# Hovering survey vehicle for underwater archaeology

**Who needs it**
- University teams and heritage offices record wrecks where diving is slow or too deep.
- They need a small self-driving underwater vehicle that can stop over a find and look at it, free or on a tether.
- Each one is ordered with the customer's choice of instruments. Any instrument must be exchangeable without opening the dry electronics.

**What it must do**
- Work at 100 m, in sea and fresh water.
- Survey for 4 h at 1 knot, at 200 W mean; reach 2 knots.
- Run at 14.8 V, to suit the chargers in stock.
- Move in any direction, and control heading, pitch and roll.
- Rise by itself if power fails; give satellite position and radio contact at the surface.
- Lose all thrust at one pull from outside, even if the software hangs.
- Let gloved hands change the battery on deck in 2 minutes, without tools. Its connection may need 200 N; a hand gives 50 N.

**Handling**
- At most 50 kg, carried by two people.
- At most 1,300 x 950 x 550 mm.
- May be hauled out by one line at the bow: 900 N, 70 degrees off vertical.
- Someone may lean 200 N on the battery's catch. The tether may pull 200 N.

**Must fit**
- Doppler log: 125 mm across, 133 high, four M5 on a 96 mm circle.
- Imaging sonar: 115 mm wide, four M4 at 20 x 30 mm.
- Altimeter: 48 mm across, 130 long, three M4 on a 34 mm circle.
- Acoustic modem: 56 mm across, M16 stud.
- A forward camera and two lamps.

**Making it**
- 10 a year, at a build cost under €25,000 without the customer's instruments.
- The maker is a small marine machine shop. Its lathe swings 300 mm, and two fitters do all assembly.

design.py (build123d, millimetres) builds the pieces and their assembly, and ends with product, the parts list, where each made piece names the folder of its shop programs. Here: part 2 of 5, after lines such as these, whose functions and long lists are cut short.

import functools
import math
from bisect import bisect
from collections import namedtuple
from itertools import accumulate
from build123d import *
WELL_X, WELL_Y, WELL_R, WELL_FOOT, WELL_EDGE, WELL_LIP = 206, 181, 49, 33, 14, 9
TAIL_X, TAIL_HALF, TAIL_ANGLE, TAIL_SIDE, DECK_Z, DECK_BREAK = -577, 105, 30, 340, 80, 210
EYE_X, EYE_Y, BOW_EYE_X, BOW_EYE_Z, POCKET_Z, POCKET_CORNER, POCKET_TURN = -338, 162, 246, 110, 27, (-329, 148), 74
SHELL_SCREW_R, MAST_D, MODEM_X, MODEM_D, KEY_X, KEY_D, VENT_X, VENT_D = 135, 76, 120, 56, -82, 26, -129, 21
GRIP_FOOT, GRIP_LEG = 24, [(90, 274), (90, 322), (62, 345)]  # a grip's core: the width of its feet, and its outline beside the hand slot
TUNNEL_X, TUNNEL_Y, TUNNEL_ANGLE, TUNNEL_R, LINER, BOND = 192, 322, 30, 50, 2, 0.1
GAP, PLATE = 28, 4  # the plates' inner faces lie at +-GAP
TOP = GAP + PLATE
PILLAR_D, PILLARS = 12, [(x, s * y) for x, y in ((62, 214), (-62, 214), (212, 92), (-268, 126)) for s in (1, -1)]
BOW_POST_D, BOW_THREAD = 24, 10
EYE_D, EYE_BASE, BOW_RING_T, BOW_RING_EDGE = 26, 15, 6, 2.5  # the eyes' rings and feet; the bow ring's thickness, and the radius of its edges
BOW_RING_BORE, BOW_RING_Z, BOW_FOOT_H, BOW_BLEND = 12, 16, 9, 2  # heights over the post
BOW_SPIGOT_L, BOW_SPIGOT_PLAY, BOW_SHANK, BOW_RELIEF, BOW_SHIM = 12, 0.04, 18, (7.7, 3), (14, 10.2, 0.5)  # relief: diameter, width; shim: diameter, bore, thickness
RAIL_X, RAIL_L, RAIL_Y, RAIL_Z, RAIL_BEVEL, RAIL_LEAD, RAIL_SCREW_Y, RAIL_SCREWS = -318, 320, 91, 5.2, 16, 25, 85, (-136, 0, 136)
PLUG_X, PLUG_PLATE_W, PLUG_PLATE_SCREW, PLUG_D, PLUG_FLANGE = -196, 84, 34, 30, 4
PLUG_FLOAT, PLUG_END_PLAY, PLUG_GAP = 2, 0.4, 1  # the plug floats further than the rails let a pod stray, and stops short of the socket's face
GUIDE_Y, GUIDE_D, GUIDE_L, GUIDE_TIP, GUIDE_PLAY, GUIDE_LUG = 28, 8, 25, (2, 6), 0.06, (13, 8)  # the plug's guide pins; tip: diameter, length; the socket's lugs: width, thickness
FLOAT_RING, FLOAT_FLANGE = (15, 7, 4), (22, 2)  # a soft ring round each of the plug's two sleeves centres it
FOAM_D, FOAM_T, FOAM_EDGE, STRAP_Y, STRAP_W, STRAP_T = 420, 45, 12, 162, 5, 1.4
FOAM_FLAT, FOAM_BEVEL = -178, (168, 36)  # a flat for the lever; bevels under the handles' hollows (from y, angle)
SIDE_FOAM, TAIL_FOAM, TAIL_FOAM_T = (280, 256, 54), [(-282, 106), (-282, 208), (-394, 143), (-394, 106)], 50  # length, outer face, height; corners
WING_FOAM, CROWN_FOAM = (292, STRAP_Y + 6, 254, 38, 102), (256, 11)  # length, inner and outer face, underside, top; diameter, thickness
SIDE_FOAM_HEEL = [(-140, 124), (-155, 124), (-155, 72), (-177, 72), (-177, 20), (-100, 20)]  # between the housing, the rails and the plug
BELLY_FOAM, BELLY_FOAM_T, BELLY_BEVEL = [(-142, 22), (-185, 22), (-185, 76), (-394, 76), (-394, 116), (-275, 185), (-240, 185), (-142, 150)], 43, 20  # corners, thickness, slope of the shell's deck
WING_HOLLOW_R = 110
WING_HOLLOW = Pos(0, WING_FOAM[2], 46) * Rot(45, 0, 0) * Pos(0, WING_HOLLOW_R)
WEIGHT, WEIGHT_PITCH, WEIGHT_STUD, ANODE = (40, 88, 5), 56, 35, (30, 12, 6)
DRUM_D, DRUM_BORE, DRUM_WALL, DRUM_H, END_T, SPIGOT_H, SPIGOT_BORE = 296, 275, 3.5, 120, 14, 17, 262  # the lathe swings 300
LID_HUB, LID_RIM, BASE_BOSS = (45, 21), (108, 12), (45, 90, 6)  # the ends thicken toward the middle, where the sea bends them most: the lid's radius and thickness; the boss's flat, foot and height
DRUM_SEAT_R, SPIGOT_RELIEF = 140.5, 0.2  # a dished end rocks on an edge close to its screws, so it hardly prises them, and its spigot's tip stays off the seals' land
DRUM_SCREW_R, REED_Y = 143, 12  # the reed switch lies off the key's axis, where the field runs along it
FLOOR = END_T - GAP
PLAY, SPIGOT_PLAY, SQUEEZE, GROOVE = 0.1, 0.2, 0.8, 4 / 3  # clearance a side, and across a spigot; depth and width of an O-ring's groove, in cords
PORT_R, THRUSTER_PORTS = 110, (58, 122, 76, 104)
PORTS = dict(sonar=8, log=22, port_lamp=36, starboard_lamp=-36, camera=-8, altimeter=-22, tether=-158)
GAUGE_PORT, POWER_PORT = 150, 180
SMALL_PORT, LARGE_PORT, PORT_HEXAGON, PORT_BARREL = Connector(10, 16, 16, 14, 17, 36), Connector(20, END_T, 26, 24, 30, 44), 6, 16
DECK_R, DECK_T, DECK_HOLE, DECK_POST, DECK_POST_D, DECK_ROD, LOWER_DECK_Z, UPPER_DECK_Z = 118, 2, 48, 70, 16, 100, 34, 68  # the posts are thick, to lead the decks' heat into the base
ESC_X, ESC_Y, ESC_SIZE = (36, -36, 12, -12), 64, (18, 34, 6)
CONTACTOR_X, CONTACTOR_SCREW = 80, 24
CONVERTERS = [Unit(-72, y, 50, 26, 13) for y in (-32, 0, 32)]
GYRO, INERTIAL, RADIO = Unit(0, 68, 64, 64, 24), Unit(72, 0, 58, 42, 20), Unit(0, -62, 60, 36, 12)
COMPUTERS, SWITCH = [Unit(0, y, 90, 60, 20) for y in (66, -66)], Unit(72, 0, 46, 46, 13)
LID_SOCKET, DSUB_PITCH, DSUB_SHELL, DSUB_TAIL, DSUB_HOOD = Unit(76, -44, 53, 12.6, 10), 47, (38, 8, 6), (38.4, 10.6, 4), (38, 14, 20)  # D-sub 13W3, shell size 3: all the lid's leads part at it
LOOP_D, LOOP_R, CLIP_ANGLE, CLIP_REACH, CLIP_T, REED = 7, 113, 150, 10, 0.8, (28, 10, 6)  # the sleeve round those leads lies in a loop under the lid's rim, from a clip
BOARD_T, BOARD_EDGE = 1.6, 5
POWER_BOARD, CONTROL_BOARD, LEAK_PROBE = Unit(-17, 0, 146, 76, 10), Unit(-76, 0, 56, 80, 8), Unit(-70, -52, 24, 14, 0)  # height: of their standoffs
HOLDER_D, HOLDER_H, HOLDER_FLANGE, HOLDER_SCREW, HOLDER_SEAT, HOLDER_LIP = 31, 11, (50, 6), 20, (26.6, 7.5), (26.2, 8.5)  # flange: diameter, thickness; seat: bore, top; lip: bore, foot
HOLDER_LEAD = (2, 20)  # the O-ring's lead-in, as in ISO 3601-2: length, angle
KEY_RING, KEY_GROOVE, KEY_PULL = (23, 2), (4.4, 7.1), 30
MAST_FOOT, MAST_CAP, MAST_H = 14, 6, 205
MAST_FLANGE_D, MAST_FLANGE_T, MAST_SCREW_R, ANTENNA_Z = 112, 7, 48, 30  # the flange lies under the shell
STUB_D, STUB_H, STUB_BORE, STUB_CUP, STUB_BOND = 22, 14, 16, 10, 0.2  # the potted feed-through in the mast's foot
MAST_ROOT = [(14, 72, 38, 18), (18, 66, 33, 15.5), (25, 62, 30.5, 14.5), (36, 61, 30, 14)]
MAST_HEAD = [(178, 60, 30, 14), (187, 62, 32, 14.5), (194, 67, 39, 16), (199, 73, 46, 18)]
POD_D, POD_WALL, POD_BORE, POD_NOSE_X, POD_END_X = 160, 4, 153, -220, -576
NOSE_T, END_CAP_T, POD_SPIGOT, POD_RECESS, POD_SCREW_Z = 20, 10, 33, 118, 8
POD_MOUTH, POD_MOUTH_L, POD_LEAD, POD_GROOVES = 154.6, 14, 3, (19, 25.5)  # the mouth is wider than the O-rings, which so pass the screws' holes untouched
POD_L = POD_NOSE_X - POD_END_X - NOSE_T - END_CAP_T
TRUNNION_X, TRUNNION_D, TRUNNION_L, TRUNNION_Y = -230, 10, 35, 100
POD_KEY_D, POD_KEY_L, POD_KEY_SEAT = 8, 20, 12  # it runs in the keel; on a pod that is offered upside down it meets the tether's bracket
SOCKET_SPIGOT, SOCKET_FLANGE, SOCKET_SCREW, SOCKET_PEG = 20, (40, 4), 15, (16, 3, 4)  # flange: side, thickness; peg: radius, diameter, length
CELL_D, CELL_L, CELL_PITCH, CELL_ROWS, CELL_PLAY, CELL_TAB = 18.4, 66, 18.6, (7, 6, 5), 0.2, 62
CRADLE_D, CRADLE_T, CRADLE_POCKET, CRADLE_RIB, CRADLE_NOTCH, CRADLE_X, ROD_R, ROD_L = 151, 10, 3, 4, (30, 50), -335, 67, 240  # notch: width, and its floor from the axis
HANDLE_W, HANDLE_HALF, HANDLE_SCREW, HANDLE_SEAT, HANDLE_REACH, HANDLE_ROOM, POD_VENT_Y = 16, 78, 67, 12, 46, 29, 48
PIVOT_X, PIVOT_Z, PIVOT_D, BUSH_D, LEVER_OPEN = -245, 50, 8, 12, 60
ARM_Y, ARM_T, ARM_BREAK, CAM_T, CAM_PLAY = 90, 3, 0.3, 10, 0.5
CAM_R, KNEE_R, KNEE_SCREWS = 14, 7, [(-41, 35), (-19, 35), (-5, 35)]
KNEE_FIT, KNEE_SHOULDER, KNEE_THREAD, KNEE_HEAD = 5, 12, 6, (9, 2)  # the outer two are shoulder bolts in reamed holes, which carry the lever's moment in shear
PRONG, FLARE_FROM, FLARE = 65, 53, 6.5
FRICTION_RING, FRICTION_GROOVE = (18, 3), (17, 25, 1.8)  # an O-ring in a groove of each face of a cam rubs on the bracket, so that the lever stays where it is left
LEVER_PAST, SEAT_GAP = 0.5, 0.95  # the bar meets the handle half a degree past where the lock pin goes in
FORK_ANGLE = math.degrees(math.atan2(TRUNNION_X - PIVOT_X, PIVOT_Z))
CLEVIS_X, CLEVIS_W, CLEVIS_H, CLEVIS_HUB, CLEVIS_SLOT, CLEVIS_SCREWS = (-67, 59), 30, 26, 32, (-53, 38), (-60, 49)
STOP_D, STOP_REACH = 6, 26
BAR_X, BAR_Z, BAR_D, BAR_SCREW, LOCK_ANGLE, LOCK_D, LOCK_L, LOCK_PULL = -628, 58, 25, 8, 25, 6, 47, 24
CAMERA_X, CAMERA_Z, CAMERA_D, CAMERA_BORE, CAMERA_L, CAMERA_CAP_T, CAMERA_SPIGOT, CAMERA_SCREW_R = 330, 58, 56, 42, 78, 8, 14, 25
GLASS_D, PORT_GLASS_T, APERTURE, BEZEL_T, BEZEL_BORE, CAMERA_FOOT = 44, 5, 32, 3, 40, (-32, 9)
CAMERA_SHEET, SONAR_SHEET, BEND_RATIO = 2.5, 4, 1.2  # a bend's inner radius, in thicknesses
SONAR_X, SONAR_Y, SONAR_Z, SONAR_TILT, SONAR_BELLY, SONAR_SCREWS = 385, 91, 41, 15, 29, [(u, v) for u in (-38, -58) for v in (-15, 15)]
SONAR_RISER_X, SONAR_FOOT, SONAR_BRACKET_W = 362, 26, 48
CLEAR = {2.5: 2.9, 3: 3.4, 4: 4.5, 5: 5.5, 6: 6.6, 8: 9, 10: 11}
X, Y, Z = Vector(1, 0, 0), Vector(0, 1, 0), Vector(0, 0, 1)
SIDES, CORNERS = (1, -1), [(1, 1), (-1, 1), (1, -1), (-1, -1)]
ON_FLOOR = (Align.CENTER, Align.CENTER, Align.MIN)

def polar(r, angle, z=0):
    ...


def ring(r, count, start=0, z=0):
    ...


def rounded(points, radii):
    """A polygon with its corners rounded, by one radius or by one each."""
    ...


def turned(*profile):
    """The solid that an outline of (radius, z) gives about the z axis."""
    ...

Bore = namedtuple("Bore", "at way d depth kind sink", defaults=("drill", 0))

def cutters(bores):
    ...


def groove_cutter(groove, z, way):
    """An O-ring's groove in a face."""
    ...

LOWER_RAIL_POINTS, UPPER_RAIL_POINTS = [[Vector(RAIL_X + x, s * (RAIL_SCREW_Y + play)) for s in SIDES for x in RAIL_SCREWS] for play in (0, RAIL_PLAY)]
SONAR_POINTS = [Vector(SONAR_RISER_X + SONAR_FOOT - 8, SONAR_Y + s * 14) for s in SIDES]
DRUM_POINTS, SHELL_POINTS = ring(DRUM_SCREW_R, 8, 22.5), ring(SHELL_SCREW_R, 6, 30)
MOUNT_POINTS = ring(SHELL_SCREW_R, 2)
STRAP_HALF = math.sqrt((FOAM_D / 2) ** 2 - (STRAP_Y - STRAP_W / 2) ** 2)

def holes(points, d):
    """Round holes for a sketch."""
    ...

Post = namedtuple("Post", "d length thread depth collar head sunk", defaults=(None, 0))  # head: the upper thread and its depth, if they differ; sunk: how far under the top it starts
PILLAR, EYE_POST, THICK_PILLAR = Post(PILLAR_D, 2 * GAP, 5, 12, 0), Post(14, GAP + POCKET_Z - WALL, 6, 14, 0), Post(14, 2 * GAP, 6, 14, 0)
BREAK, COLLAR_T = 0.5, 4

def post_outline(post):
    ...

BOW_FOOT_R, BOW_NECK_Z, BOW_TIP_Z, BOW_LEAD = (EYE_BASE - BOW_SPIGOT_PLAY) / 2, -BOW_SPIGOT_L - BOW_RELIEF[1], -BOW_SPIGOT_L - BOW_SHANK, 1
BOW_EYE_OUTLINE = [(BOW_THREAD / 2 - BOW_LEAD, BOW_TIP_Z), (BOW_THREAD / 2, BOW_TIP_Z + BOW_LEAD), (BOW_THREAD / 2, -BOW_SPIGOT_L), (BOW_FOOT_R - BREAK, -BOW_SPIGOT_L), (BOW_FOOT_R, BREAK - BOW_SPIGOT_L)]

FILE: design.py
def make_bow_eye():
    """In one piece, from rolled bar. Its foot runs on into the post as a spigot, so a slanted pull does not hang on the thread.
    The shim under it is picked so that the ring lies fore and aft at 10 N m; thread locker fills the socket, and keeps the sea out."""
    depth = (EYE_D - BOW_RING_BORE) / 2
    with BuildPart() as part:
        add(turned((0, BOW_TIP_Z), *BOW_EYE_OUTLINE, (BOW_FOOT_R, BOW_FOOT_H), (0, BOW_FOOT_H)))
        add(groove_cutter((BOW_RELIEF[0], BOW_THREAD, BOW_RELIEF[1]), BOW_NECK_Z, 1), mode=Mode.SUBTRACT)
        fillet(part.edges().sort_by(Axis.Z)[-1], BOW_BLEND)
        with BuildSketch(Plane.YZ):
            with Locations((0, BOW_RING_Z + (EYE_D - depth) / 2)):
                RectangleRounded(BOW_RING_T, depth, BOW_RING_EDGE)
        revolve(axis=Axis(Z * BOW_RING_Z, Y))
        fillet(part.edges(Select.NEW), BOW_BLEND)
    return part.part


RAIL_BORES = [Bore(X * x, Z, 4, 10, "tap") for x in RAIL_SCREWS]


def rail_section():
    """The bevel bears on the pod; the top keys and carries its trunnion, which the slanted ends lead in, so that the fork can't wedge the nose between the bevels."""
    face = lambda z: (POD_D / 2 + PLAY - z * math.sin(math.radians(RAIL_BEVEL))) / math.cos(math.radians(RAIL_BEVEL)) - RAIL_SCREW_Y
    return [(round(face(GAP), 2), 0), (RAIL_Y - RAIL_SCREW_Y, 0), (RAIL_Y - RAIL_SCREW_Y, GAP - RAIL_Z), (round(face(RAIL_Z), 2), GAP - RAIL_Z)]


def make_rail():
    with BuildPart() as part:
        with BuildSketch(Plane.YZ):
            Polygon(*rail_section(), align=None)
        extrude(amount=RAIL_L / 2, both=True)
        for end in SIDES:
            split(bisect_by=Plane(X * (end * RAIL_L / 2), z_dir=(X * end).rotate(Axis.Y, -end * RAIL_LEAD)), keep=Keep.BOTTOM)
        add(cutters(RAIL_BORES), mode=Mode.SUBTRACT)
    return part.part


def foam_outline():
    with BuildSketch(mode=Mode.PRIVATE) as outline:
        Circle(FOAM_D / 2)
        split(bisect_by=Plane.YZ.offset(FOAM_FLAT))
        fillet(outline.vertices().filter_by_position(Axis.X, FOAM_FLAT - 1, FOAM_FLAT + 1), 30)
        Circle(DRUM_D / 2 + 0.5, mode=Mode.SUBTRACT)
    return outline.face()


def make_lower_foam():
    with BuildPart() as part:
        extrude(foam_outline(), FOAM_T, dir=Z)
    return part.part


def make_upper_foam():
    start, angle = FOAM_BEVEL
    with BuildPart() as part:
        extrude(foam_outline(), FOAM_T, dir=Z)
        fillet(part.faces().sort_by(Axis.Z)[-1].outer_wire().edges(), FOAM_EDGE)
        for side in SIDES:
            split(bisect_by=Plane((0, side * start, FOAM_T), z_dir=Z.rotate(Axis.X, -side * angle)), keep=Keep.BOTTOM)
    return part.part


def block_outline(corners, radii, bore):
    """A block of foam in plan, hollowed round the vehicle's middle."""
    with BuildSketch(mode=Mode.PRIVATE) as outline:
        add(rounded(corners, radii))
        Circle(bore, mode=Mode.SUBTRACT)
    return outline.face()


def make_side_foam():
    """Notched for the feet of the grip's core."""
    (length, outer, height), (x, y) = SIDE_FOAM, PILLARS[0]
    with BuildPart() as part:
        with BuildSketch():
            add(block_outline([(length / 2, 100), (length / 2, outer), (-length / 2, outer), *SIDE_FOAM_HEEL], [0, 20, 20, 11, 3, 11, 3, 3, 0], DRUM_D / 2 + 3))
            with Locations((0, outer)), GridLocations(2 * x, 0, 2, 1):
                SlotCenterToCenter(2 * (outer - y), GRIP_FOOT + 2, rotation=90, mode=Mode.SUBTRACT)
        extrude(amount=height)
    return part.part


def belly_bevel(side):
    across = polar(1, side * (90 + TAIL_ANGLE))
    return Plane(across * DECK_BREAK + Z * BELLY_FOAM_T, x_dir=Z.cross(across), z_dir=polar(math.tan(math.radians(BELLY_BEVEL)), side * (90 + TAIL_ANGLE), 1))


def belly_foam(side):
    """Bonded under the lower plate beside the pod, whose weight it carries; bored for the screws there. It is drawn upside down."""
    with BuildPart() as part:
        with BuildSketch():
            add(rounded([(x, side * y) for x, y in BELLY_FOAM], [3, 3, 12, 6, 6, 3, 0, 0]))
            add(holes([(-WELL_X, side * WELL_Y)], 2 * WELL_R + 22) + holes(LOWER_RAIL_POINTS, 10) + holes(PILLARS, 12), mode=Mode.SUBTRACT)
        extrude(amount=BELLY_FOAM_T)
        split(bisect_by=belly_bevel(side), keep=Keep.BOTTOM)
    return part.part


def make_belly_foam_left():
    return belly_foam(-1)


def make_belly_foam_right():
    return belly_foam(1)


def make_tail_foam():
    with BuildPart() as part:
        with BuildSketch():
            add(rounded(TAIL_FOAM, 6))
            add(holes([(EYE_X, EYE_Y)], EYE_POST.d + 0.2), mode=Mode.SUBTRACT)
        extrude(amount=TAIL_FOAM_T)
    return part.part


def make_wing_foam():
    """Bonded to the lower ring outside its tie, and hollowed under the handle."""
    length, inner, outer, floor, top = WING_FOAM
    with BuildPart() as part:
        extrude(Pos(0, 0, floor) * block_outline([(-length / 2, inner), (length / 2, inner), (length / 2, outer), (-length / 2, outer)], [0, 0, 12, 12], FOAM_D / 2 + BOND), top - floor, dir=Z)
        with Locations(WING_HOLLOW):
            Cylinder(WING_HOLLOW_R, 300, mode=Mode.SUBTRACT)
    return part.part


def make_crown_foam():
    """Bonded to the lid, clear of its screws and fittings."""
    with BuildPart() as part:
        with BuildSketch():
            Circle(CROWN_FOAM[0] / 2)
            for x, d in ((0, MAST_FLANGE_D), (MODEM_X, MODEM_D), (VENT_X, VENT_D)):
                add(holes([(x, 0)], d + 4), mode=Mode.SUBTRACT)
            with Locations((KEY_X / 2, 0)):
                SlotCenterToCenter(-KEY_X, HOLDER_FLANGE[0] + 2, mode=Mode.SUBTRACT)
        extrude(amount=CROWN_FOAM[1])
    return part.part


def make_trim_weight():
    with BuildPart() as part:
        Box(*WEIGHT, align=ON_FLOOR)
        fillet(part.edges().filter_by(Axis.Z), 3)
        with GridLocations(0, WEIGHT_PITCH, 1, 2):
            Hole(CLEAR[5] / 2)
    return part.part


def make_anode():
    d, high, seat = ANODE
    with BuildPart() as part:
        add(turned((CLEAR[5] / 2, 0), (d / 2, 0), (d / 2 - 3, high), (5, high), (5, seat), (CLEAR[5] / 2, seat)))
    return part.part


def make_strap():
    low, high = GAP, TOP + 2 * FOAM_T
    loop = lambda t: rounded([(-STRAP_HALF - t, low - t), (STRAP_HALF + t, low - t), (STRAP_HALF + t, high + t), (-STRAP_HALF - t, high + t)], [1 + t, 1 + t, FOAM_EDGE + t, FOAM_EDGE + t])
    with BuildPart() as part:
        with BuildSketch(Plane.XZ):
            add(loop(STRAP_T))
            add(loop(0), mode=Mode.SUBTRACT)
        extrude(amount=STRAP_W / 2, both=True)
        with Locations((STRAP_HALF + 3, 0, TOP + 14)):
            Box(5, STRAP_W, 7)
    return part.part


# ---------------------------------------------------------------- main housing; lids and caps are drawn with their outer face on z = 0

Spigot = namedtuple("Spigot", "d flange bore length grooves cord recess floor mouth relief boss", defaults=(0, 0, None))
DRUM_END = Spigot(DRUM_D, END_T, DRUM_BORE, SPIGOT_H, (3, 9.5), 3, SPIGOT_BORE, END_T, relief=SPIGOT_RELIEF)
BASE_END, LID_END = DRUM_END._replace(boss=BASE_BOSS), DRUM_END._replace(floor=LID_HUB[1])
NOSE_CAP = Spigot(POD_D, NOSE_T, POD_BORE, POD_SPIGOT, POD_GROOVES, 3, POD_RECESS, NOSE_T, POD_MOUTH)
END_CAP = Spigot(POD_D, END_CAP_T, POD_BORE, POD_SPIGOT, POD_GROOVES, 3, POD_RECESS + 4, END_CAP_T, POD_MOUTH)
CAMERA_CAP = Spigot(CAMERA_D, CAMERA_CAP_T, CAMERA_BORE, CAMERA_SPIGOT, (3, 8), 2, 0, 0)
MAST_STUB = Spigot(STUB_D, STUB_H, STUB_BORE, END_T - 1, (2.5, 7.5), 2, 0, 0)
groove_width = lambda cap: round(GROOVE * cap.cord, 1)
groove_d = lambda cap: cap.bore - 2 * SQUEEZE * cap.cord
ring_size = lambda cap: (round(groove_d(cap)), cap.cord)
ring_places = lambda cap: [Pos(0, 0, cap.flange + z + groove_width(cap) / 2) for z in cap.grooves]


def cap_outline(cap):
    r, s, end = cap.d / 2, (cap.bore - SPIGOT_PLAY) / 2, cap.flange + cap.length
    pilot, step = (cap.mouth - SPIGOT_PLAY) / 2, cap.flange + POD_MOUTH_L - 1
    root = [(pilot, cap.flange), (pilot, step), (s, step + 1)] if cap.mouth else [(s, cap.flange)]
    tip = [(s, cap.flange + cap.grooves[-1] + groove_width(cap))] * bool(cap.relief) + [(s - cap.relief, end - 1), (s - cap.relief - BREAK, end)]
    return [(r - 1, 0), (r, 1), (r, cap.flange - BREAK), (r - BREAK, cap.flange), *root, *tip]


def cap_face(cap):
    """The outer face, from the axis."""
    top, foot, high = cap.boss or (0, 0, 0)
    return [(0, -high), (top, -high), (foot, 0)] if high else [(0, 0)]


def sealed_cap(cap, bores):
    end = cap.flange + cap.length
    with BuildPart() as part:
        add(turned(*cap_face(cap), *cap_outline(cap), *([(cap.recess / 2, end), (cap.recess / 2, cap.floor), (0, cap.floor)] if cap.recess else [(0, end)])))
        for z in cap.grooves:
            low, high = cap.flange + z, cap.flange + z + groove_width(cap)
            add(turned((groove_d(cap) / 2, low), (cap.d, low), (cap.d, high), (groove_d(cap) / 2, high)), mode=Mode.SUBTRACT)
        add(cutters(bores), mode=Mode.SUBTRACT)
    return part.part


def corners_of(board):
    return [Vector(a * (board.length / 2 - BOARD_EDGE), b * (board.width / 2 - BOARD_EDGE)) for a, b in CORNERS]


ESCS = [Vector(x, side * ESC_Y, FLOOR) for side in SIDES for x in ESC_X]
PORT_ANGLES = [side * angle for side in SIDES for angle in THRUSTER_PORTS] + list(PORTS.values())
POST_POINTS = [Vector(a * DECK_POST, b * DECK_POST) for a, b in CORNERS]
POWER_POINTS = [p + X * POWER_BOARD.x for p in corners_of(POWER_BOARD)]
CONTROL_POINTS = [p + X * CONTROL_BOARD.x for p in corners_of(CONTROL_BOARD)]
CONTACTOR_POINTS = [Vector(CONTACTOR_X, s * CONTACTOR_SCREW) for s in SIDES]
MAST_POINTS = ring(MAST_SCREW_R, 4, 45)
RIM_BORES = [Bore(p, Z, CLEAR[4], END_T) for p in DRUM_POINTS] + [Bore(p, Z, 4, 9.5, "tap") for p in SHELL_POINTS]
BASE_OUTER_BORES = (RIM_BORES + [Bore(p, Z, 5, 9.5, "tap") for p in MOUNT_POINTS] + [Bore(Z * -BASE_BOSS[2], Z, 5, 7.5, "tap")] + [Bore(polar(PORT_R, a), Z, SMALL_PORT.thread, END_T, "through tap") for a in PORT_ANGLES + [GAUGE_PORT]]
                    + [Bore(polar(PORT_R, POWER_PORT), Z, LARGE_PORT.thread, END_T, "through tap")])
BASE_INNER_BORES = [Bore(p + Z * END_T, -Z, 4, 8, "tap") for p in POST_POINTS + CONTACTOR_POINTS] + [Bore(p + Z * END_T, -Z, 3, 7, "tap") for p in POWER_POINTS]
VENT_THREAD, VENT_STUD = 8, 9
HOLDER_BORES = [Bore(Y * (s * HOLDER_SCREW), Z, CLEAR[4], HOLDER_FLANGE[1]) for s in SIDES]
LID_BORES = (RIM_BORES + [Bore(p, Z, 4, 7.5, "tap") for p in MAST_POINTS + [X * KEY_X + b.at for b in HOLDER_BORES]]  # blind: only sealed fittings go through
             + [Bore(X * 0, Z, STUB_BORE, LID_HUB[1], "through ream", STUB_BORE + 2), Bore(X * MODEM_X, Z, 16, LID_RIM[1], "through tap"), Bore(X * VENT_X, Z, VENT_THREAD, VENT_STUD + 2, "tap")])
CLIP_POINT = polar(LOOP_R + CLIP_REACH, CLIP_ANGLE)
LID_CLIP_BORE = Bore(Vector(CLIP_POINT.X, -CLIP_POINT.Y, LID_RIM[1]), -Z, 3, 6, "tap")
DRUM_BORES = [Bore(p + Z * z, way, 4, 10, "tap") for p in DRUM_POINTS for z, way in ((0, Z), (DRUM_H, -Z))]


def make_base():
    return sealed_cap(BASE_END, BASE_OUTER_BORES + BASE_INNER_BORES)


def reed_seat():
    """A flat pocket in the lid's slope."""
    with BuildSketch(mode=Mode.PRIVATE) as seat:
        with Locations((KEY_X, -REED_Y)):
            RectangleRounded(REED[1] + 4, REED[0] + 4, 3.5)
    return seat.face()


def make_lid():
    (hub, thick), (rim, thin) = LID_HUB, LID_RIM
    with BuildPart() as part:
        add(sealed_cap(LID_END, LID_BORES))
        add(turned((hub, thick), (rim, thin), (SPIGOT_BORE / 2, thin), (SPIGOT_BORE / 2, thick)), mode=Mode.SUBTRACT)
        extrude(Plane.XY.offset(END_T) * reed_seat(), thick - END_T, dir=Z, mode=Mode.SUBTRACT)
        add(cutters([LID_CLIP_BORE]), mode=Mode.SUBTRACT)
    return part.part


def drum_bore():
    """From one end to the middle: the seat's edge, lead-in, seal land, and the thinner wall behind it."""
    r = DRUM_BORE / 2
    return [(DRUM_SEAT_R, 0), (r + 0.7, 0.5), (r, 2), (r, 20), (DRUM_D / 2 - DRUM_WALL, 32)]


def make_drum():
    r = DRUM_D / 2
    with BuildPart() as part:
        add(turned((r - BREAK, 0), (r, BREAK), (r, DRUM_H - BREAK), (r - BREAK, DRUM_H), *[(x, DRUM_H - z) for x, z in drum_bore()], *drum_bore()[::-1]))
        add(cutters(DRUM_BORES), mode=Mode.SUBTRACT)
    return part.part


LOWER_UNITS, UPPER_UNITS = [*CONVERTERS, GYRO, INERTIAL, RADIO], [*COMPUTERS, SWITCH]
unit_bores = lambda unit: [Bore(X * (s * (unit.length / 2 - 6)), Z, 3, 5, "tap") for s in SIDES]
unit_points = lambda units: [Vector(u.x, u.y) + b.at for u in units for b in unit_bores(u)]


DSUB_BORES = [Bore(X * (s * DSUB_PITCH / 2), Z, 3, LID_SOCKET.height, "through tap") for s in SIDES]
DSUB_POINTS = [Vector(LID_SOCKET.x, LID_SOCKET.y) + b.at for b in DSUB_BORES]


def deck(units, standoffs, socket=False):
    with BuildPart() as part:
        with BuildSketch():
            Circle(DECK_R)
            Circle(DECK_HOLE / 2, mode=Mode.SUBTRACT)
            add(holes(POST_POINTS, CLEAR[4]) + holes(unit_points(units), CLEAR[3]) + holes(standoffs, 4.2), mode=Mode.SUBTRACT)
            if socket:
                add(holes(DSUB_POINTS, CLEAR[3]), mode=Mode.SUBTRACT)
                with Locations((LID_SOCKET.x, LID_SOCKET.y)):
                    RectangleRounded(DSUB_TAIL[0] + 1, DSUB_TAIL[1] + 1, 1.5, mode=Mode.SUBTRACT)
        extrude(amount=DECK_T)
    return part.part


def make_lower_deck():
    return deck(LOWER_UNITS, [])


def make_upper_deck():
    return deck(UPPER_UNITS, CONTROL_POINTS, socket=True)


def d_shell(play=0):
    """The D that keys the lid's plug."""
    length, width = DSUB_SHELL[0] / 2 - play, DSUB_SHELL[1] / 2 - play
    lean = 2 * width * math.tan(math.radians(10))
    return rounded([(-length, width), (lean - length, -width), (length - lean, -width), (length, width)], 2)


def make_lid_socket():
    """Its contacts are not drawn."""
    with BuildPart() as part:
        with BuildSketch():
            RectangleRounded(LID_SOCKET.length, LID_SOCKET.width, 1)
        extrude(amount=LID_SOCKET.height)
        with BuildSketch():
            RectangleRounded(*DSUB_TAIL[:2], 2)
        extrude(amount=-DSUB_TAIL[2])
        extrude(Plane.XY.offset(LID_SOCKET.height) * d_shell(), DSUB_SHELL[2] + 0.5, dir=-Z, mode=Mode.SUBTRACT)
        add(cutters(DSUB_BORES), mode=Mode.SUBTRACT)
    return part.part


def make_lid_plug():
    """In a low hood, which its cable leaves sideways."""
    with BuildPart() as part:
        with BuildSketch():
            RectangleRounded(LID_SOCKET.length, LID_SOCKET.width, 1)
            add(holes([b.at for b in DSUB_BORES], 3.1), mode=Mode.SUBTRACT)
        extrude(amount=1)
        add(make_block(*DSUB_HOOD))
        extrude(d_shell(PLAY), DSUB_SHELL[2], dir=-Z)
    return part.part


def make_harness_clip():
    """A P-clip, drawn from its screw's hole on the face that it is screwed to."""
    r = LOOP_D / 2 + CLIP_T
    with BuildPart() as part:
        with BuildSketch(Plane.XZ):
            with Locations((-CLIP_REACH, r)):
                Circle(r)
            with Locations((-CLIP_REACH, 0)):
                Rectangle(CLIP_REACH + 4, 2 * CLIP_T, align=(Align.MIN, Align.MIN))
            with Locations((-CLIP_REACH, r)):
                Circle(LOOP_D / 2, mode=Mode.SUBTRACT)
        extrude(amount=4, both=True)
        Hole(CLEAR[3] / 2)
    return part.part


LOWER_POST, UPPER_POST = Post(DECK_POST_D, LOWER_DECK_Z - FLOOR, 4, 0, 0), Post(DECK_POST_D, UPPER_DECK_Z - LOWER_DECK_Z - DECK_T, 4, 0, 0)


def deck_post(post):
    with BuildPart() as part:
        add(turned((0, 0), *post_outline(post), (0, post.length)))
        Hole(CLEAR[post.thread] / 2)
    return part.part


def make_lower_deck_post():
    return deck_post(LOWER_POST)


def make_upper_deck_post():
    return deck_post(UPPER_POST)

def make_unit(unit, fins=0):
    """A cased module with two tapped feet, and cooling fins if it has them."""
    with BuildPart() as part:
        with BuildSketch():
            RectangleRounded(unit.length, unit.width, 3)
        extrude(amount=unit.height)
        if fins:
            with Locations((0, 0, unit.height)), GridLocations(0, unit.width / (fins + 1), 1, fins):
                Box(unit.length - 16, 2.5, 8, mode=Mode.SUBTRACT)
        else:
            chamfer(part.edges().group_by(Axis.Z)[-1], 1)
        add(cutters(unit_bores(unit)), mode=Mode.SUBTRACT)
    return part.part


def bare_board(board, screwed=True):
    with BuildPart() as part:
        with BuildSketch():
            Rectangle(board.length, board.width)
            if screwed:
                add(holes(corners_of(board), 3.2), mode=Mode.SUBTRACT)
        extrude(amount=BOARD_T)
    return part.part


def make_power_board():
    return bare_board(POWER_BOARD)


def make_control_board():
    return bare_board(CONTROL_BOARD)


def make_leak_probe():
    return bare_board(LEAK_PROBE, False)


def make_block(length, width, height):
    with BuildPart() as part:
        Box(length, width, height, align=ON_FLOOR)
        chamfer(part.edges().group_by(Axis.Z)[-1], 0.8)
    return part.part


def make_footed(length, width, height, spread, screw):
    """A block on a foot with two screw holes."""
    with BuildPart() as part:
        with BuildSketch():
            RectangleRounded(length, 2 * spread + 10, 3)
            add(holes([(0, s * spread) for s in SIDES], CLEAR[screw]), mode=Mode.SUBTRACT)
        extrude(amount=3)
        Box(length, width, height, align=ON_FLOOR)
    return part.part


GNSS_Z, GNSS, WHIP_X, WHIP = 190, (25, 25, 8), 15, (10, 150)
WLAN_X, WLAN = -18, (8, 110)
COMPASS_AT, COMPASS = Vector(-10, 4, 155), (12, 10, 22)  # against the hollow's wall, 280 above the thrusters' currents
STUB_LEADS = ring(3, 4, 45)  # of the satellite antenna, the compass, the wireless LAN and the whip
STUB_BORES = [Bore(X * 0, Z, STUB_CUP, STUB_H, "flat")] + [Bore(Vector(p.X, -p.Y, STUB_H + MAST_STUB.length), -Z, 2.2, MAST_STUB.length) for p in STUB_LEADS]
STUB_SEAT = Pos(0, 0, STUB_H) * Rot(180, 0, 0)


def antenna_room():
    """The mast's hollow."""
    with BuildPart(mode=Mode.PRIVATE) as room:
        for z, size in ((ANTENNA_Z, (48, 18, 8)), (GNSS_Z, (30, 26, 1))):
            with BuildSketch(Plane.XY.offset(z)):
                RectangleRounded(*size)
            extrude(amount=MAST_H - MAST_CAP - z)
    return room.part


def make_mast():
    with BuildPart() as part:
        Cylinder(MAST_D / 2, MAST_FOOT, align=ON_FLOOR)
        chamfer(part.edges().sort_by(Axis.Z)[-1], 1)
        with BuildSketch():
            Circle(MAST_FLANGE_D / 2)
            add(holes(MAST_POINTS, CLEAR[4]), mode=Mode.SUBTRACT)
        extrude(amount=MAST_FLANGE_T)
        for sections in (MAST_ROOT, [MAST_ROOT[-1], MAST_HEAD[0]], MAST_HEAD):
            for z, length, width, radius in sections:
                with BuildSketch(Plane.XY.offset(z)):
                    RectangleRounded(length, width, radius)
            loft()
        add(antenna_room(), mode=Mode.SUBTRACT)
        Cylinder(STUB_D / 2 + STUB_BOND, STUB_H, align=ON_FLOOR, mode=Mode.SUBTRACT)
        Cylinder(STUB_CUP / 2, ANTENNA_Z, align=ON_FLOOR, mode=Mode.SUBTRACT)
    return part.part


def make_mast_stub():
    """Plugs the lid with two O-rings. Each lead has a hole of its own, under a cup of resin that the sea presses onto its floor."""
    return sealed_cap(MAST_STUB, STUB_BORES)


def make_potting():
    """Poured into the open head of the upright mast, once the stub is bonded in and the leads are stopped in its holes with quick epoxy. A long nozzle fills the stub's cup first,
    and the air leaves by the head; the cap is set into the wet resin."""
    with BuildPart() as part:
        add(antenna_room())
        Cylinder(STUB_CUP / 2, ANTENNA_Z, align=ON_FLOOR)
        for place, piece in (((WHIP_X, 0, ANTENNA_Z), make_disc(*WHIP)), ((WLAN_X, 0, ANTENNA_Z), make_disc(*WLAN)), ((0, 0, GNSS_Z), make_block(*GNSS)), (COMPASS_AT, make_block(*COMPASS)),
                             ((0, 0, MAST_H - MAST_CAP), make_mast_cap())):
            with Locations(place):
                add(piece, mode=Mode.SUBTRACT)
    return part.part


def make_mast_cap():
    with BuildPart() as part:
        with BuildSketch():
            RectangleRounded(*MAST_HEAD[-1][1:])
        extrude(amount=MAST_CAP)
        fillet(part.edges().group_by(Axis.Z)[-1], 3)
        with Locations((20, 0), (-20, 0)):  # pegs that locate it in the mast
            Cylinder(3.8, 4, align=(Align.CENTER, Align.CENTER, Align.MAX))
    return part.part


KEY_H, KEY_STUD, MAGNET, MAGNET_SEAT = 14, 10, (20, 6, 3), 3.5  # the eye's shank; the ring magnet's sizes
KEY_BORE = Bore(Z * KEY_H, -Z, 4, KEY_H - MAGNET_SEAT, "through tap")
KEY_PIN_BORES = [Bore(polar(6.6, angle, KEY_H), -Z, 3, 4) for angle in (45, 135)]  # for a pin spanner
KEY_RECESS = [(MAGNET[0] / 2 + PLAY, 0), (MAGNET[0] / 2 + PLAY, MAGNET_SEAT)]


def make_key():
    """Its magnet holds the reed switch under the lid: one pull on its eye, and the thrusters are dead."""
    r = KEY_D / 2
    with BuildPart() as part:
        add(turned((0, MAGNET_SEAT), *KEY_RECESS[::-1], (r - BREAK, 0), (r, BREAK), (r, KEY_H - 1), (r - 1, KEY_H), (0, KEY_H)))
        add([*cutters([KEY_BORE, *KEY_PIN_BORES]), groove_cutter((KEY_RING[0], KEY_D + 2, KEY_GROOVE[1] - KEY_GROOVE[0]), KEY_GROOVE[0], 1)], mode=Mode.SUBTRACT)
    return part.part


HOLDER_DRAINS = [Bore(Vector(s * HOLDER_FLANGE[0] / 2, 0, HOLDER_FLANGE[1] / 2), X * -s, 2, (HOLDER_FLANGE[0] - KEY_D) / 2 + 1) for s in SIDES]  # so that neither the sea nor suction holds the key in


def holder_bore():
    """From the mouth down: lead-in, lip, seat, and the same lead-in at the seat's open foot."""
    (seat, top), (lip, foot), (length, angle) = HOLDER_SEAT, HOLDER_LIP, HOLDER_LEAD
    flare = length * math.tan(math.radians(angle))
    return [(lip / 2 + flare, HOLDER_H), (lip / 2, HOLDER_H - length), (lip / 2, foot), (seat / 2, top), (seat / 2, length), (seat / 2 + flare, 0)]


def make_key_holder():
    d, thick = HOLDER_FLANGE
    with BuildPart() as part:
        add(turned((d / 2, 0), (d / 2, thick), (HOLDER_D / 2, thick), (HOLDER_D / 2, HOLDER_H), *holder_bore()))
        add(cutters(HOLDER_BORES + HOLDER_DRAINS), mode=Mode.SUBTRACT)
    return part.part


# ---------------------------------------------------------------- battery pod; its pieces are drawn along z, with x up in the vehicle

ROD_POINTS, POD_SCREW_WAYS = ring(ROD_R, 3), ring(1, 6, 30)
TRUNNION_SEAT = TRUNNION_L - TRUNNION_Y + POD_D / 2
BMS_X, BMS_SCREW, FUSE_X, FUSE_SCREW, POD_PROBE_X, POD_ANODE_X = 31, 32, -38, 24, -63, -52
PACK_POINTS = [Vector(x, s * spread, NOSE_T) for x, spread in ((BMS_X, BMS_SCREW), (FUSE_X, FUSE_SCREW)) for s in SIDES]
SOCKET_POINTS = [Vector(a * SOCKET_SCREW, b * SOCKET_SCREW) for a, b in CORNERS]
RELIEF_THREAD, RELIEF_STUD, RELIEF_D, RELIEF_H = 16, 14, 24, 16
radial_bores = lambda cap: [Bore(way * (cap.mouth / 2) + Z * (cap.flange + POD_SCREW_Z), -way, 3, 9, "tap") for way in POD_SCREW_WAYS]
SOCKET_BORES = [Bore(X * 0, Z, SOCKET_SPIGOT, NOSE_T, "through ream"), Bore(X * SOCKET_PEG[0], Z, SOCKET_PEG[1], SOCKET_PEG[2] + 1, "ream")] + [Bore(p, Z, 4, 9.5, "tap") for p in SOCKET_POINTS]
SOCKET_BORES += [Bore(Y * (s * GUIDE_Y), Z, GUIDE_D + 2, 6) for s in SIDES]  # room for the tips of the plug's guide pins
NOSE_AXIAL_BORES = (SOCKET_BORES + [Bore(Y * POD_VENT_Y, Z, VENT_THREAD, NOSE_T, "through tap"), Bore(Y * -POD_VENT_Y, Z, RELIEF_THREAD, NOSE_T, "through tap"), Bore(X * POD_ANODE_X, Z, 5, 9, "tap")]
                    + [Bore(p, -Z, 3, 8, "tap") for p in PACK_POINTS] + [Bore(p + Z * (NOSE_T + POD_SPIGOT), -Z, 5, 12, "tap") for p in ROD_POINTS])
NOSE_RADIAL_BORES = (radial_bores(NOSE_CAP) + [Bore(Vector(0, s * POD_D / 2, POD_NOSE_X - TRUNNION_X), Y * -s, TRUNNION_D, TRUNNION_SEAT, "ream") for s in SIDES]
                     + [Bore(Vector(-POD_D / 2, 0, POD_NOSE_X - TRUNNION_X), X, POD_KEY_D, POD_KEY_SEAT, "ream")])
END_CAP_BORES = radial_bores(END_CAP) + [Bore(X * (s * HANDLE_SCREW), Z, 5, 14.5, "tap") for s in SIDES]
POD_TUBE_BORES = [Bore(way * (POD_D / 2) + Z * z, -way, CLEAR[3], POD_WALL, sink=6.8) for z in (POD_SCREW_Z, POD_L - POD_SCREW_Z) for way in POD_SCREW_WAYS]


def make_nose_cap():
    return sealed_cap(NOSE_CAP, NOSE_AXIAL_BORES + NOSE_RADIAL_BORES)


def make_end_cap():
    return sealed_cap(END_CAP, END_CAP_BORES)


def pod_bore():
    """From one end inward: the mouth with the screws' holes, the lead-in, the seals' land."""
    mouth, r = POD_MOUTH / 2, POD_BORE / 2
    return [(mouth + 0.3, 0), (mouth, 1), (mouth, POD_MOUTH_L), (r, POD_MOUTH_L + POD_LEAD), (r, POD_SPIGOT + 2), (POD_D / 2 - POD_WALL, POD_SPIGOT + 3)]


def make_pod_tube():
    with BuildPart() as part:
        add(turned((POD_D / 2, 0), (POD_D / 2, POD_L), *[(r, POD_L - z) for r, z in pod_bore()], *pod_bore()[::-1]))
        add(cutters(POD_TUBE_BORES), mode=Mode.SUBTRACT)
    return part.part


CELL_GRID = [[Vector((k - (count - 1) / 2) * CELL_PITCH, (CRADLE_RIB + CELL_D) / 2 + CELL_PLAY + row * polar(CELL_PITCH, 60).Y) for k in range(count)] for row, count in enumerate(CELL_ROWS)]
CRADLE_BORES = [Bore(p + Z * CRADLE_T, -Z, CLEAR[5], CRADLE_T) for p in ROD_POINTS]


def round_cells(reach):
    """The outline of a block, so far outside the middles of its cells."""
    return Face(Wire.make_polygon([CELL_GRID[0][0], CELL_GRID[0][-1], CELL_GRID[-1][-1], CELL_GRID[-1][0]]).offset_2d(reach))


def cradle_pockets():
    """One for each block, with a rib between them."""
    pocket = round_cells(CELL_D / 2 + CELL_PLAY)
    return [pocket, pocket.rotate(Axis.Z, 180)]


def cradle_rim():
    """The blocks' tabs lie in its notches, where they are linked from outside before the tube goes on."""
    width, floor = CRADLE_NOTCH
    with BuildSketch(mode=Mode.PRIVATE) as rim:
        Circle(CRADLE_D / 2)
        with GridLocations(0, CRADLE_D, 1, 2):
            RectangleRounded(width, CRADLE_D - 2 * floor, 5, mode=Mode.SUBTRACT)
    return rim.face()


def make_cradle():
    with BuildPart() as part:
        extrude(cradle_rim(), CRADLE_T, dir=Z)
        with BuildSketch(Plane.XY, Plane.XY.offset(CRADLE_T - CRADLE_POCKET)):
            add(cradle_pockets())
        extrude(amount=CRADLE_POCKET, mode=Mode.SUBTRACT)
        add(cutters(CRADLE_BORES), mode=Mode.SUBTRACT)
    return part.part


def make_cell_block():
    """Eighteen cells in parallel between two nickel plates, each with a tab at its outer side."""
    with BuildPart() as part:
        with Locations([p + Z * 0.5 for row in CELL_GRID for p in row]):
            Cylinder(CELL_D / 2, CELL_L - 1, align=ON_FLOOR)
        with BuildSketch(Plane.XY, Plane.XY.offset(CELL_L - 0.5)):
            add(round_cells(3))
            with Locations((0, CELL_TAB + 5)):
                Rectangle(20, CELL_TAB - CELL_PITCH, align=(Align.CENTER, Align.MAX))
        extrude(amount=0.5)
    return part.part


LOCK_WAY = polar(1, 180 - LOCK_ANGLE)  # in the plane of the handle and the lever: aft and up
BAR_SEAT = Vector(BAR_X - POD_END_X, BAR_Z) - LOCK_WAY * (BAR_D / 2 + SEAT_GAP)
HANDLE_SCREW_BORES = [b for s in SIDES for b in (Bore(Vector(-HANDLE_REACH, s * HANDLE_SCREW), X, 10, HANDLE_REACH - HANDLE_SEAT, "flat"), Bore(Vector(-HANDLE_REACH, s * HANDLE_SCREW), X, CLEAR[5], HANDLE_REACH))]
HANDLE_LOCK_BORE = Bore(BAR_SEAT, -LOCK_WAY, LOCK_D + 0.2, 18, sink=8.5)  # through to the finger room, where the pin's balls catch


def handle_outline():
    lean, room = math.tan(math.radians(LOCK_ANGLE)), HANDLE_SCREW - 11
    top, knee = BAR_SEAT.X + (HANDLE_HALF - BAR_SEAT.Y) * lean, BAR_SEAT.Y - (HANDLE_REACH + BAR_SEAT.X) / lean
    return rounded([(0, HANDLE_HALF), (top, HANDLE_HALF), (-HANDLE_REACH, knee), (-HANDLE_REACH, -knee), (top, -HANDLE_HALF), (0, -HANDLE_HALF), (0, -room), (-HANDLE_ROOM, -room), (-HANDLE_ROOM, room), (0, room)],
                   [0, 5, 10, 10, 5, 0, 0, 6, 6, 0])


def make_handle():
    with BuildPart() as part:
        extrude(handle_outline(), HANDLE_W / 2, both=True)
        add(cutters([*HANDLE_SCREW_BORES, HANDLE_LOCK_BORE]), mode=Mode.SUBTRACT)
    return part.part


SOCKET_L = PLUG_X - PLUG_FLANGE - PLUG_GAP - POD_NOSE_X
PINS = [(-6, -3, 6, 16), (6, -3, 6, 16), (-5, 7, 2, 11), (0, 7, 2, 11), (5, 7, 2, 11)]  # across, up, diameter, length: they mate one way up only, and the signal pins make last and break first
PLUG_BORES = [Bore(X * (s * GUIDE_Y), Z, 4, 9, "tap") for s in SIDES]


def make_socket():
    """The live side, on the pod: its contacts are shrouded. A spigot centres it and a peg clocks it; its face seal lies under the flange. Its lugs take the plug's guide pins."""
    (side, thick), (peg_r, peg_d, peg_l) = SOCKET_FLANGE, SOCKET_PEG
    with BuildPart() as part:
        with BuildSketch():
            RectangleRounded(side, side, 5)
            add(holes(SOCKET_POINTS, CLEAR[4]), mode=Mode.SUBTRACT)
        extrude(amount=thick)
        add(make_fitting(SOCKET_SPIGOT - PLAY, NOSE_T, 0, 0, PLUG_D - 4, SOCKET_L))
        with Locations((0, peg_r)):
            add(make_rod(peg_d - PLAY, peg_l))
        with BuildSketch(Plane.XY.offset(SOCKET_L)):
            SlotCenterToCenter(2 * GUIDE_Y, GUIDE_LUG[0])
        extrude(amount=-GUIDE_LUG[1])
        add(cutters([Bore(Vector(s * GUIDE_Y, 0, SOCKET_L), -Z, GUIDE_D + GUIDE_PLAY, GUIDE_LUG[1], "flat", GUIDE_D + 2) for s in SIDES]), mode=Mode.SUBTRACT)
        add(cutters([Bore(Vector(x, y, SOCKET_L), -Z, d + 0.1, length + 1, "flat", d + 2) for x, y, d, length in PINS]), mode=Mode.SUBTRACT)
    return part.part


def make_relief_valve():
    """A sprung poppet under a cap with four ports; its inside is not drawn."""
    with BuildPart() as part:
        add(make_fitting(RELIEF_THREAD, RELIEF_STUD, RELIEF_D - 2, 6, RELIEF_D - 4, RELIEF_H))
        add(cutters([Bore(Z * -RELIEF_STUD, Z, 9, RELIEF_STUD, "flat")] + [Bore(p, -Z, 4, 4, "flat") for p in ring(5.5, 4, 0, RELIEF_H)]), mode=Mode.SUBTRACT)
    return part.part


def make_plug():
    """Its guide pins catch a socket that is 4 mm off, and have drawn the plug into line 2 mm before the contacts enter."""
    r, (tip, cone) = GUIDE_D / 2, GUIDE_TIP
    with BuildPart() as part:
        with BuildSketch():
            RectangleRounded(2 * GUIDE_Y + FLOAT_FLANGE[0], PLUG_D + 6, 6)
        extrude(amount=PLUG_FLANGE)
        with Locations((0, 0, PLUG_FLANGE)), GridLocations(2 * GUIDE_Y, 0, 2, 1):
            add(turned((0, 0), (r, 0), (r, GUIDE_L - cone), (tip / 2, GUIDE_L), (0, GUIDE_L)))
        add(cutters(PLUG_BORES), mode=Mode.SUBTRACT)
        Cylinder(PLUG_D / 2, 30, align=(Align.CENTER, Align.CENTER, Align.MAX))
        for x, y, d, length in PINS:
            with Locations((x, y, PLUG_FLANGE)):
                add(make_rod(d, length).rotate(Axis.X, 180))
    return part.part


# ---------------------------------------------------------------- battery lever; x as in the vehicle, y up

BAR_AT, FORK_WAY = Vector(BAR_X - PIVOT_X, BAR_Z - PIVOT_Z), polar(1, FORK_ANGLE - 90)
knee_bores = lambda thick: [Bore(Vector(*p, thick), -Z, KNEE_FIT, thick, "through ream") for p in KNEE_SCREWS[::2]] + [Bore(Vector(*KNEE_SCREWS[1], thick), -Z, CLEAR[4], thick)]
CAM_BORES = [Bore(Z * CAM_T, -Z, BUSH_D, CAM_T, "through ream"), *knee_bores(CAM_T)]
BAR_BORES = [Bore(Vector(a * BAR_SCREW, 0, b * ARM_Y), Z * -b, 4, 12.5, "tap") for a, b in CORNERS] + [Bore(LOCK_WAY * (BAR_D / 2), -LOCK_WAY, LOCK_D + 0.1, BAR_D)]
STOP_AT = polar(STOP_REACH, FORK_ANGLE - LEVER_OPEN - 90) + polar(CAM_R + STOP_D / 2, FORK_ANGLE - LEVER_OPEN + 180)
CLEVIS_PIN_BORES = [Bore(Vector(p.X, CLEVIS_W / 2, PIVOT_Z - TOP + p.Y), -Y, d, CLEVIS_W, "through ream") for p, d in ((Vector(0, 0), PIVOT_D), (STOP_AT, STOP_D))]
CLEVIS_FOOT_BORES = [Bore(X * x, Z, 5, 12, "tap") for x in CLEVIS_SCREWS]


def cam_outline():
    """The knee that the arm is bolted to, and the fork that draws the pod's trunnion. Open, the aft prong clears it; the fore one flares, so that the pod goes in far enough to be caught again."""
    fork = lambda reach, side: FORK_WAY * reach + Z.cross(FORK_WAY) * side
    slot, (aft, high), (fore, _) = TRUNNION_D / 2 + PLAY, KNEE_SCREWS[0], KNEE_SCREWS[-1]
    points = [fork(PRONG, CAM_R), fork(0, CAM_R), (fore + KNEE_R + 2, high + KNEE_R), (aft - KNEE_R, high + KNEE_R), (aft - KNEE_R, high - KNEE_R), fork(0, -CAM_R),
              fork(PRONG, -CAM_R), fork(PRONG, -slot), fork(PIVOT_Z - 10, -slot), fork(PIVOT_Z - 10, slot), fork(FLARE_FROM, slot), fork(PRONG, slot + FLARE)]
    return rounded(points, [1, CAM_R, KNEE_R, KNEE_R, KNEE_R, 10, 4, 1, 4.5, 4.5, 3, 1])


def make_cam():
    with BuildPart() as part:
        extrude(cam_outline(), CAM_T)
        add([*cutters(CAM_BORES), groove_cutter(FRICTION_GROOVE, 0, 1), groove_cutter(FRICTION_GROOVE, CAM_T, -1)], mode=Mode.SUBTRACT)
    return part.part


def arm_blank():
    (fore, high), r = KNEE_SCREWS[-1], BAR_D / 2
    with BuildSketch(mode=Mode.PRIVATE) as blank:
        add(rounded([(fore + KNEE_R, high + KNEE_R), (-48, high + KNEE_R), BAR_AT + Vector(-r, r), BAR_AT + Vector(-r, -r), (-34, 12), (fore + KNEE_R, high - KNEE_R)], [6, 60, 11, 11, 20, 6]))
        add(holes([BAR_AT + X * (s * BAR_SCREW) for s in SIDES], CLEAR[4]), mode=Mode.SUBTRACT)
    return blank.face()


def make_arm():
    with BuildPart() as part:
        extrude(arm_blank(), ARM_T, dir=Z)
        chamfer([edge for face in part.faces().filter_by(Plane.XY) for edge in face.outer_wire().edges()], ARM_BREAK)  # hands meet these edges
        add(cutters(knee_bores(ARM_T)), mode=Mode.SUBTRACT)
    return part.part


def make_knee_bolt():
    (head, high), r, end = KNEE_HEAD, KNEE_FIT / 2 - 0.01, -KNEE_SHOULDER - KNEE_THREAD
    with BuildPart() as part:
        add(turned((0, end), (1.5, end), (2, end + 0.5), (2, -KNEE_SHOULDER), (r - 0.2, -KNEE_SHOULDER), (r, 0.2 - KNEE_SHOULDER), (r, 0), (head / 2, 0), (head / 2, high - BREAK), (head / 2 - BREAK, high), (0, high)))
        with BuildSketch(Plane.XY.offset(high)):
            RegularPolygon(1.25, 6, major_radius=False)
        extrude(amount=-high, mode=Mode.SUBTRACT)
    return part.part


def make_crossbar():
    r = BAR_D / 2
    with BuildPart() as part:
        add(turned((0, -ARM_Y), (r - BREAK, -ARM_Y), (r, BREAK - ARM_Y), (r, ARM_Y - BREAK), (r - BREAK, ARM_Y), (0, ARM_Y)))
        add(cutters(BAR_BORES), mode=Mode.SUBTRACT)
    return part.part


def clevis_slot():
    half = CAM_T / 2 + CAM_PLAY
    return rounded([(CLEVIS_SLOT[0], -half), (CLEVIS_SLOT[1], -half), (CLEVIS_SLOT[1], half), (CLEVIS_SLOT[0], half)], 4.5)


def clevis_side():
    """Raised round the pivot, where the friction rings rub."""
    aft, fore = CLEVIS_X
    return Plane.XZ * rounded([(aft, 0), (fore, 0), (fore, CLEVIS_H), (20, CLEVIS_H), (9, CLEVIS_HUB), (-9, CLEVIS_HUB), (-20, CLEVIS_H), (aft, CLEVIS_H)], [0, 0, 2, 8, 8, 8, 8, 2])


def make_lever_bracket():
    with BuildPart() as part:
        extrude(clevis_side(), CLEVIS_W / 2, both=True)
        extrude(clevis_slot(), CLEVIS_HUB, mode=Mode.SUBTRACT)
        add(cutters(CLEVIS_PIN_BORES + CLEVIS_FOOT_BORES), mode=Mode.SUBTRACT)
    return part.part


PIN_SHANK, PIN_HEAD, CLIP_GROOVE, PIN_END = PIVOT_D - 0.04, (12, 2.5), (6, 0.75, CLEVIS_W + 0.15), CLEVIS_W + 3.5
BUSH_L, BUSH_OUT, BUSH_IN = CAM_T + 2 * CAM_PLAY - 0.2, BUSH_D + 0.06, PIVOT_D + 0.1


def make_pivot_pin():
    (head, high), (d, width, at), r = PIN_HEAD, CLIP_GROOVE, PIN_SHANK / 2
    with BuildPart() as part:
        add(turned((0, -high), (head / 2, -high), (head / 2, 0), (r, 0), (r, at), (d / 2, at), (d / 2, at + width), (r, at + width), (r, PIN_END - BREAK), (r - BREAK, PIN_END), (0, PIN_END)))
    return part.part


def make_bush():
    r = BUSH_OUT / 2
    with BuildPart() as part:
        add(turned((BUSH_IN / 2, 0), (r, 0), (r, BUSH_L - BREAK), (r - BREAK, BUSH_L), (BUSH_IN / 2, BUSH_L)))
    return part.part


def make_lock_pin():
    with BuildPart() as part:
        add(turned((0, -LOCK_L), (2.4, -LOCK_L), (LOCK_D / 2 - 0.02, 1 - LOCK_L), (LOCK_D / 2 - 0.02, 0), (5.5, 0), (5.5, 17), (4.5, 18), (0, 18)))
        with Locations((0, 0, 25)):
            Torus(11, 1, rotation=(90, 0, 0))
    return part.part


# ---------------------------------------------------------------- instruments

CAMERA_SCREW_POINTS = ring(CAMERA_SCREW_R, 3)
MODULE_SCREW, PORT_SEAL, PORT_GROOVE = 15, (35, 2), (35, 40.4, 1.6)  # the groove's inner flank bears the ring against the sea
CAMERA_CASE_BORES = [Bore(p + Z * z, way, 3, 9, "tap") for p in CAMERA_SCREW_POINTS for z, way in ((0, Z), (CAMERA_L, -Z))]
CAMERA_CAP_BORES = ([Bore(X * 0, Z, 10, CAMERA_CAP_T + CAMERA_SPIGOT, "through tap")] + [Bore(p, Z, CLEAR[3], CAMERA_CAP_T) for p in CAMERA_SCREW_POINTS]
                    + [Bore(Vector(0, s * MODULE_SCREW, CAMERA_CAP_T + CAMERA_SPIGOT), -Z, 3, 6, "tap") for s in SIDES])
GLASS_SEAT = CAMERA_L - PORT_GLASS_T
CAMERA_REAR_BORE = [(CAMERA_BORE / 2 + BREAK, 0), (CAMERA_BORE / 2, 1.5), (CAMERA_BORE / 2, GLASS_SEAT - 6), (APERTURE / 2, GLASS_SEAT - 6)]
CAMERA_FRONT_BORE = [(GLASS_D / 2 + PLAY, CAMERA_L), (GLASS_D / 2 + PLAY, GLASS_SEAT), (APERTURE / 2, GLASS_SEAT)]


def make_camera_case():
    r = CAMERA_D / 2
    with BuildPart() as part:
        add(turned((r - BREAK, 0), (r, BREAK), (r, CAMERA_L - BREAK), (r - BREAK, CAMERA_L), *CAMERA_FRONT_BORE, *CAMERA_REAR_BORE[::-1]))
        add([*cutters(CAMERA_CASE_BORES), groove_cutter(PORT_GROOVE, GLASS_SEAT, -1)], mode=Mode.SUBTRACT)
    return part.part


def make_camera_cap():
    return sealed_cap(CAMERA_CAP, CAMERA_CAP_BORES)


def make_bezel():
    with BuildPart() as part:
        with BuildSketch():
            Circle(CAMERA_D / 2)
            add(holes([(0, 0)], BEZEL_BORE) + holes(CAMERA_SCREW_POINTS, CLEAR[3]), mode=Mode.SUBTRACT)
        extrude(amount=BEZEL_T)
    return part.part


def make_dome_port():
    with BuildPart() as part:
        with BuildSketch(Plane.XZ):
            with BuildLine():
                Polyline((19.5, 8), (19.5, PORT_GLASS_T), (GLASS_D / 2, PORT_GLASS_T), (GLASS_D / 2, 0), (APERTURE / 2, 0), (APERTURE / 2, 6))
                RadiusArc((APERTURE / 2, 6), (0, 14), -20)
                Line((0, 14), (0, 18))
                RadiusArc((0, 18), (19.5, 8), 24)
            make_face()
        revolve(axis=Axis.Z)
    return part.part


def make_camera_module():
    with BuildPart() as part:
        add(make_footed(14, 24, 3, MODULE_SCREW, 3))
        Box(26, 24, 30, align=ON_FLOOR)
        Cylinder(8, 56, align=ON_FLOOR)
    return part.part


def bent_strip(points, width, sheet):
    """Sheet bent along a line of (x, z) through the middle of its thickness."""
    with BuildPart(mode=Mode.PRIVATE) as strip:
        with BuildSketch(Plane.XZ):
            with BuildLine():
                FilletPolyline(*points, radius=(BEND_RATIO + 0.5) * sheet)
            trace(line_width=sheet)
        extrude(amount=width / 2, both=True)
    return strip.part


CAMERA_FOOT_L, CAMERA_RISE, GLAND_HOLE_D, CAMERA_CORNER = 42, CAMERA_Z - TOP, 20, 16
CAMERA_STRIP = [(-CAMERA_FOOT_L, CAMERA_SHEET / 2), (-CAMERA_SHEET / 2, CAMERA_SHEET / 2), (-CAMERA_SHEET / 2, CAMERA_RISE + CAMERA_D / 2 + 2)]


def make_camera_bracket():
    with BuildPart() as part:
        add(bent_strip(CAMERA_STRIP, CAMERA_D, CAMERA_SHEET))
        with BuildSketch(Plane((0, 0, CAMERA_RISE), x_dir=Z, z_dir=X)):
            add(holes(CAMERA_SCREW_POINTS, CLEAR[3]) + holes([(0, 0)], GLAND_HOLE_D))
        extrude(amount=-CAMERA_SHEET, mode=Mode.SUBTRACT)
        with BuildSketch():
            add(holes([(CAMERA_FOOT[0], s * CAMERA_FOOT[1]) for s in SIDES], CLEAR[4]))
        extrude(amount=CAMERA_SHEET, mode=Mode.SUBTRACT)
        chamfer(part.edges().filter_by(Axis.X).group_by(Axis.Z)[-1], CAMERA_CORNER)
    return part.part


SONAR = Plane((SONAR_X, SONAR_Y, SONAR_Z), x_dir=Vector(math.cos(math.radians(SONAR_TILT)), 0, -math.sin(math.radians(SONAR_TILT))), z_dir=Vector(math.sin(math.radians(SONAR_TILT)), 0, math.cos(math.radians(SONAR_TILT))))
SONAR_BORES = [Bore(Vector(u, v, -SONAR_BELLY), Z, 4, 9, "tap") for u, v in SONAR_SCREWS]
SONAR_SEAT = Vector(SONAR_RISER_X, SONAR_Y, -GAP)
on_bracket = lambda u, v: SONAR.from_local_coords((u, v, -SONAR_BELLY - SONAR_SHEET / 2)) - SONAR_SEAT
SONAR_SHELF_END = on_bracket(-67, 0)
SONAR_RISE = SONAR_SHELF_END.Z + SONAR_SHELF_END.X * math.tan(math.radians(SONAR_TILT))
SONAR_STRIP = [(SONAR_FOOT, SONAR_SHEET / 2), (0, SONAR_SHEET / 2), (0, SONAR_RISE), (SONAR_SHELF_END.X, SONAR_SHELF_END.Z)]


def make_sonar_bracket():
    with BuildPart() as part:
        add(bent_strip(SONAR_STRIP, SONAR_BRACKET_W, SONAR_SHEET))
        add(cutters([Bore(on_bracket(u, v) - SONAR.z_dir * SONAR_SHEET, SONAR.z_dir, CLEAR[4], 2 * SONAR_SHEET) for u, v in SONAR_SCREWS]), mode=Mode.SUBTRACT)
        add(cutters([Bore(p - SONAR_SEAT - Z * GAP, Z, CLEAR[4], SONAR_SHEET) for p in SONAR_POINTS]), mode=Mode.SUBTRACT)
    return part.part


def make_sonar_body():
    with BuildPart() as part:
        with BuildSketch(Plane.YZ.offset(-10)):
            RectangleRounded(115, 66, 22)
        extrude(amount=20)
        with BuildSketch(Plane.YZ.offset(-10)):
            RectangleRounded(106, 2 * SONAR_BELLY, 20)
        extrude(amount=-62)
        fillet(part.edges().group_by(Axis.X)[0], 5)
        with BuildSketch(Plane.YZ.offset(-64)):  # the seam of the rear cover
            RectangleRounded(110, 2 * SONAR_BELLY + 4, 20)
            RectangleRounded(104.5, 2 * SONAR_BELLY - 1.5, 19, mode=Mode.SUBTRACT)
        extrude(amount=-1, mode=Mode.SUBTRACT)
        with BuildSketch(Plane.XY.offset(25)):  # the flange's brow over the face, and the raised band behind it
            add(rounded([(8, -37), (14, -29), (14, 29), (8, 37)], [0, 10, 10, 0]))
        extrude(amount=7.5)
        with BuildSketch(Plane.YZ.offset(-10)):
            with Locations((0, SONAR_BELLY - 2)):
                RectangleRounded(60, 7, 3)
        extrude(amount=-54)
        with BuildSketch(Plane.YZ.offset(-10)):  # flutes and heads of the flange's screws
            with GridLocations(80, 50, 2, 2):
                Circle(8)
        extrude(amount=-62, mode=Mode.SUBTRACT)
        with BuildSketch(Plane.YZ.offset(-10)):
            with GridLocations(80, 50, 2, 2):
                Circle(4.5)
            with Locations((0, SONAR_BELLY + 1)), GridLocations(52, 0, 2, 1):
                Circle(2.5)
        extrude(amount=-5)
        with BuildSketch(Plane.YZ.offset(-15)):
            with GridLocations(80, 50, 2, 2):
                RegularPolygon(2, 6, major_radius=False)
        extrude(amount=2.5, mode=Mode.SUBTRACT)
        with Locations((-2, 26, 30)):  # the water temperature and pressure sensor
            Cylinder(7.5, 9, align=ON_FLOOR)
        chamfer(part.edges().sort_by(Axis.Z)[-1], 1)
        with Locations((-72, 0, 0)):
            Cylinder(9, 8, rotation=(0, 90, 0))
        add(cutters(SONAR_BORES), mode=Mode.SUBTRACT)
    return part.part
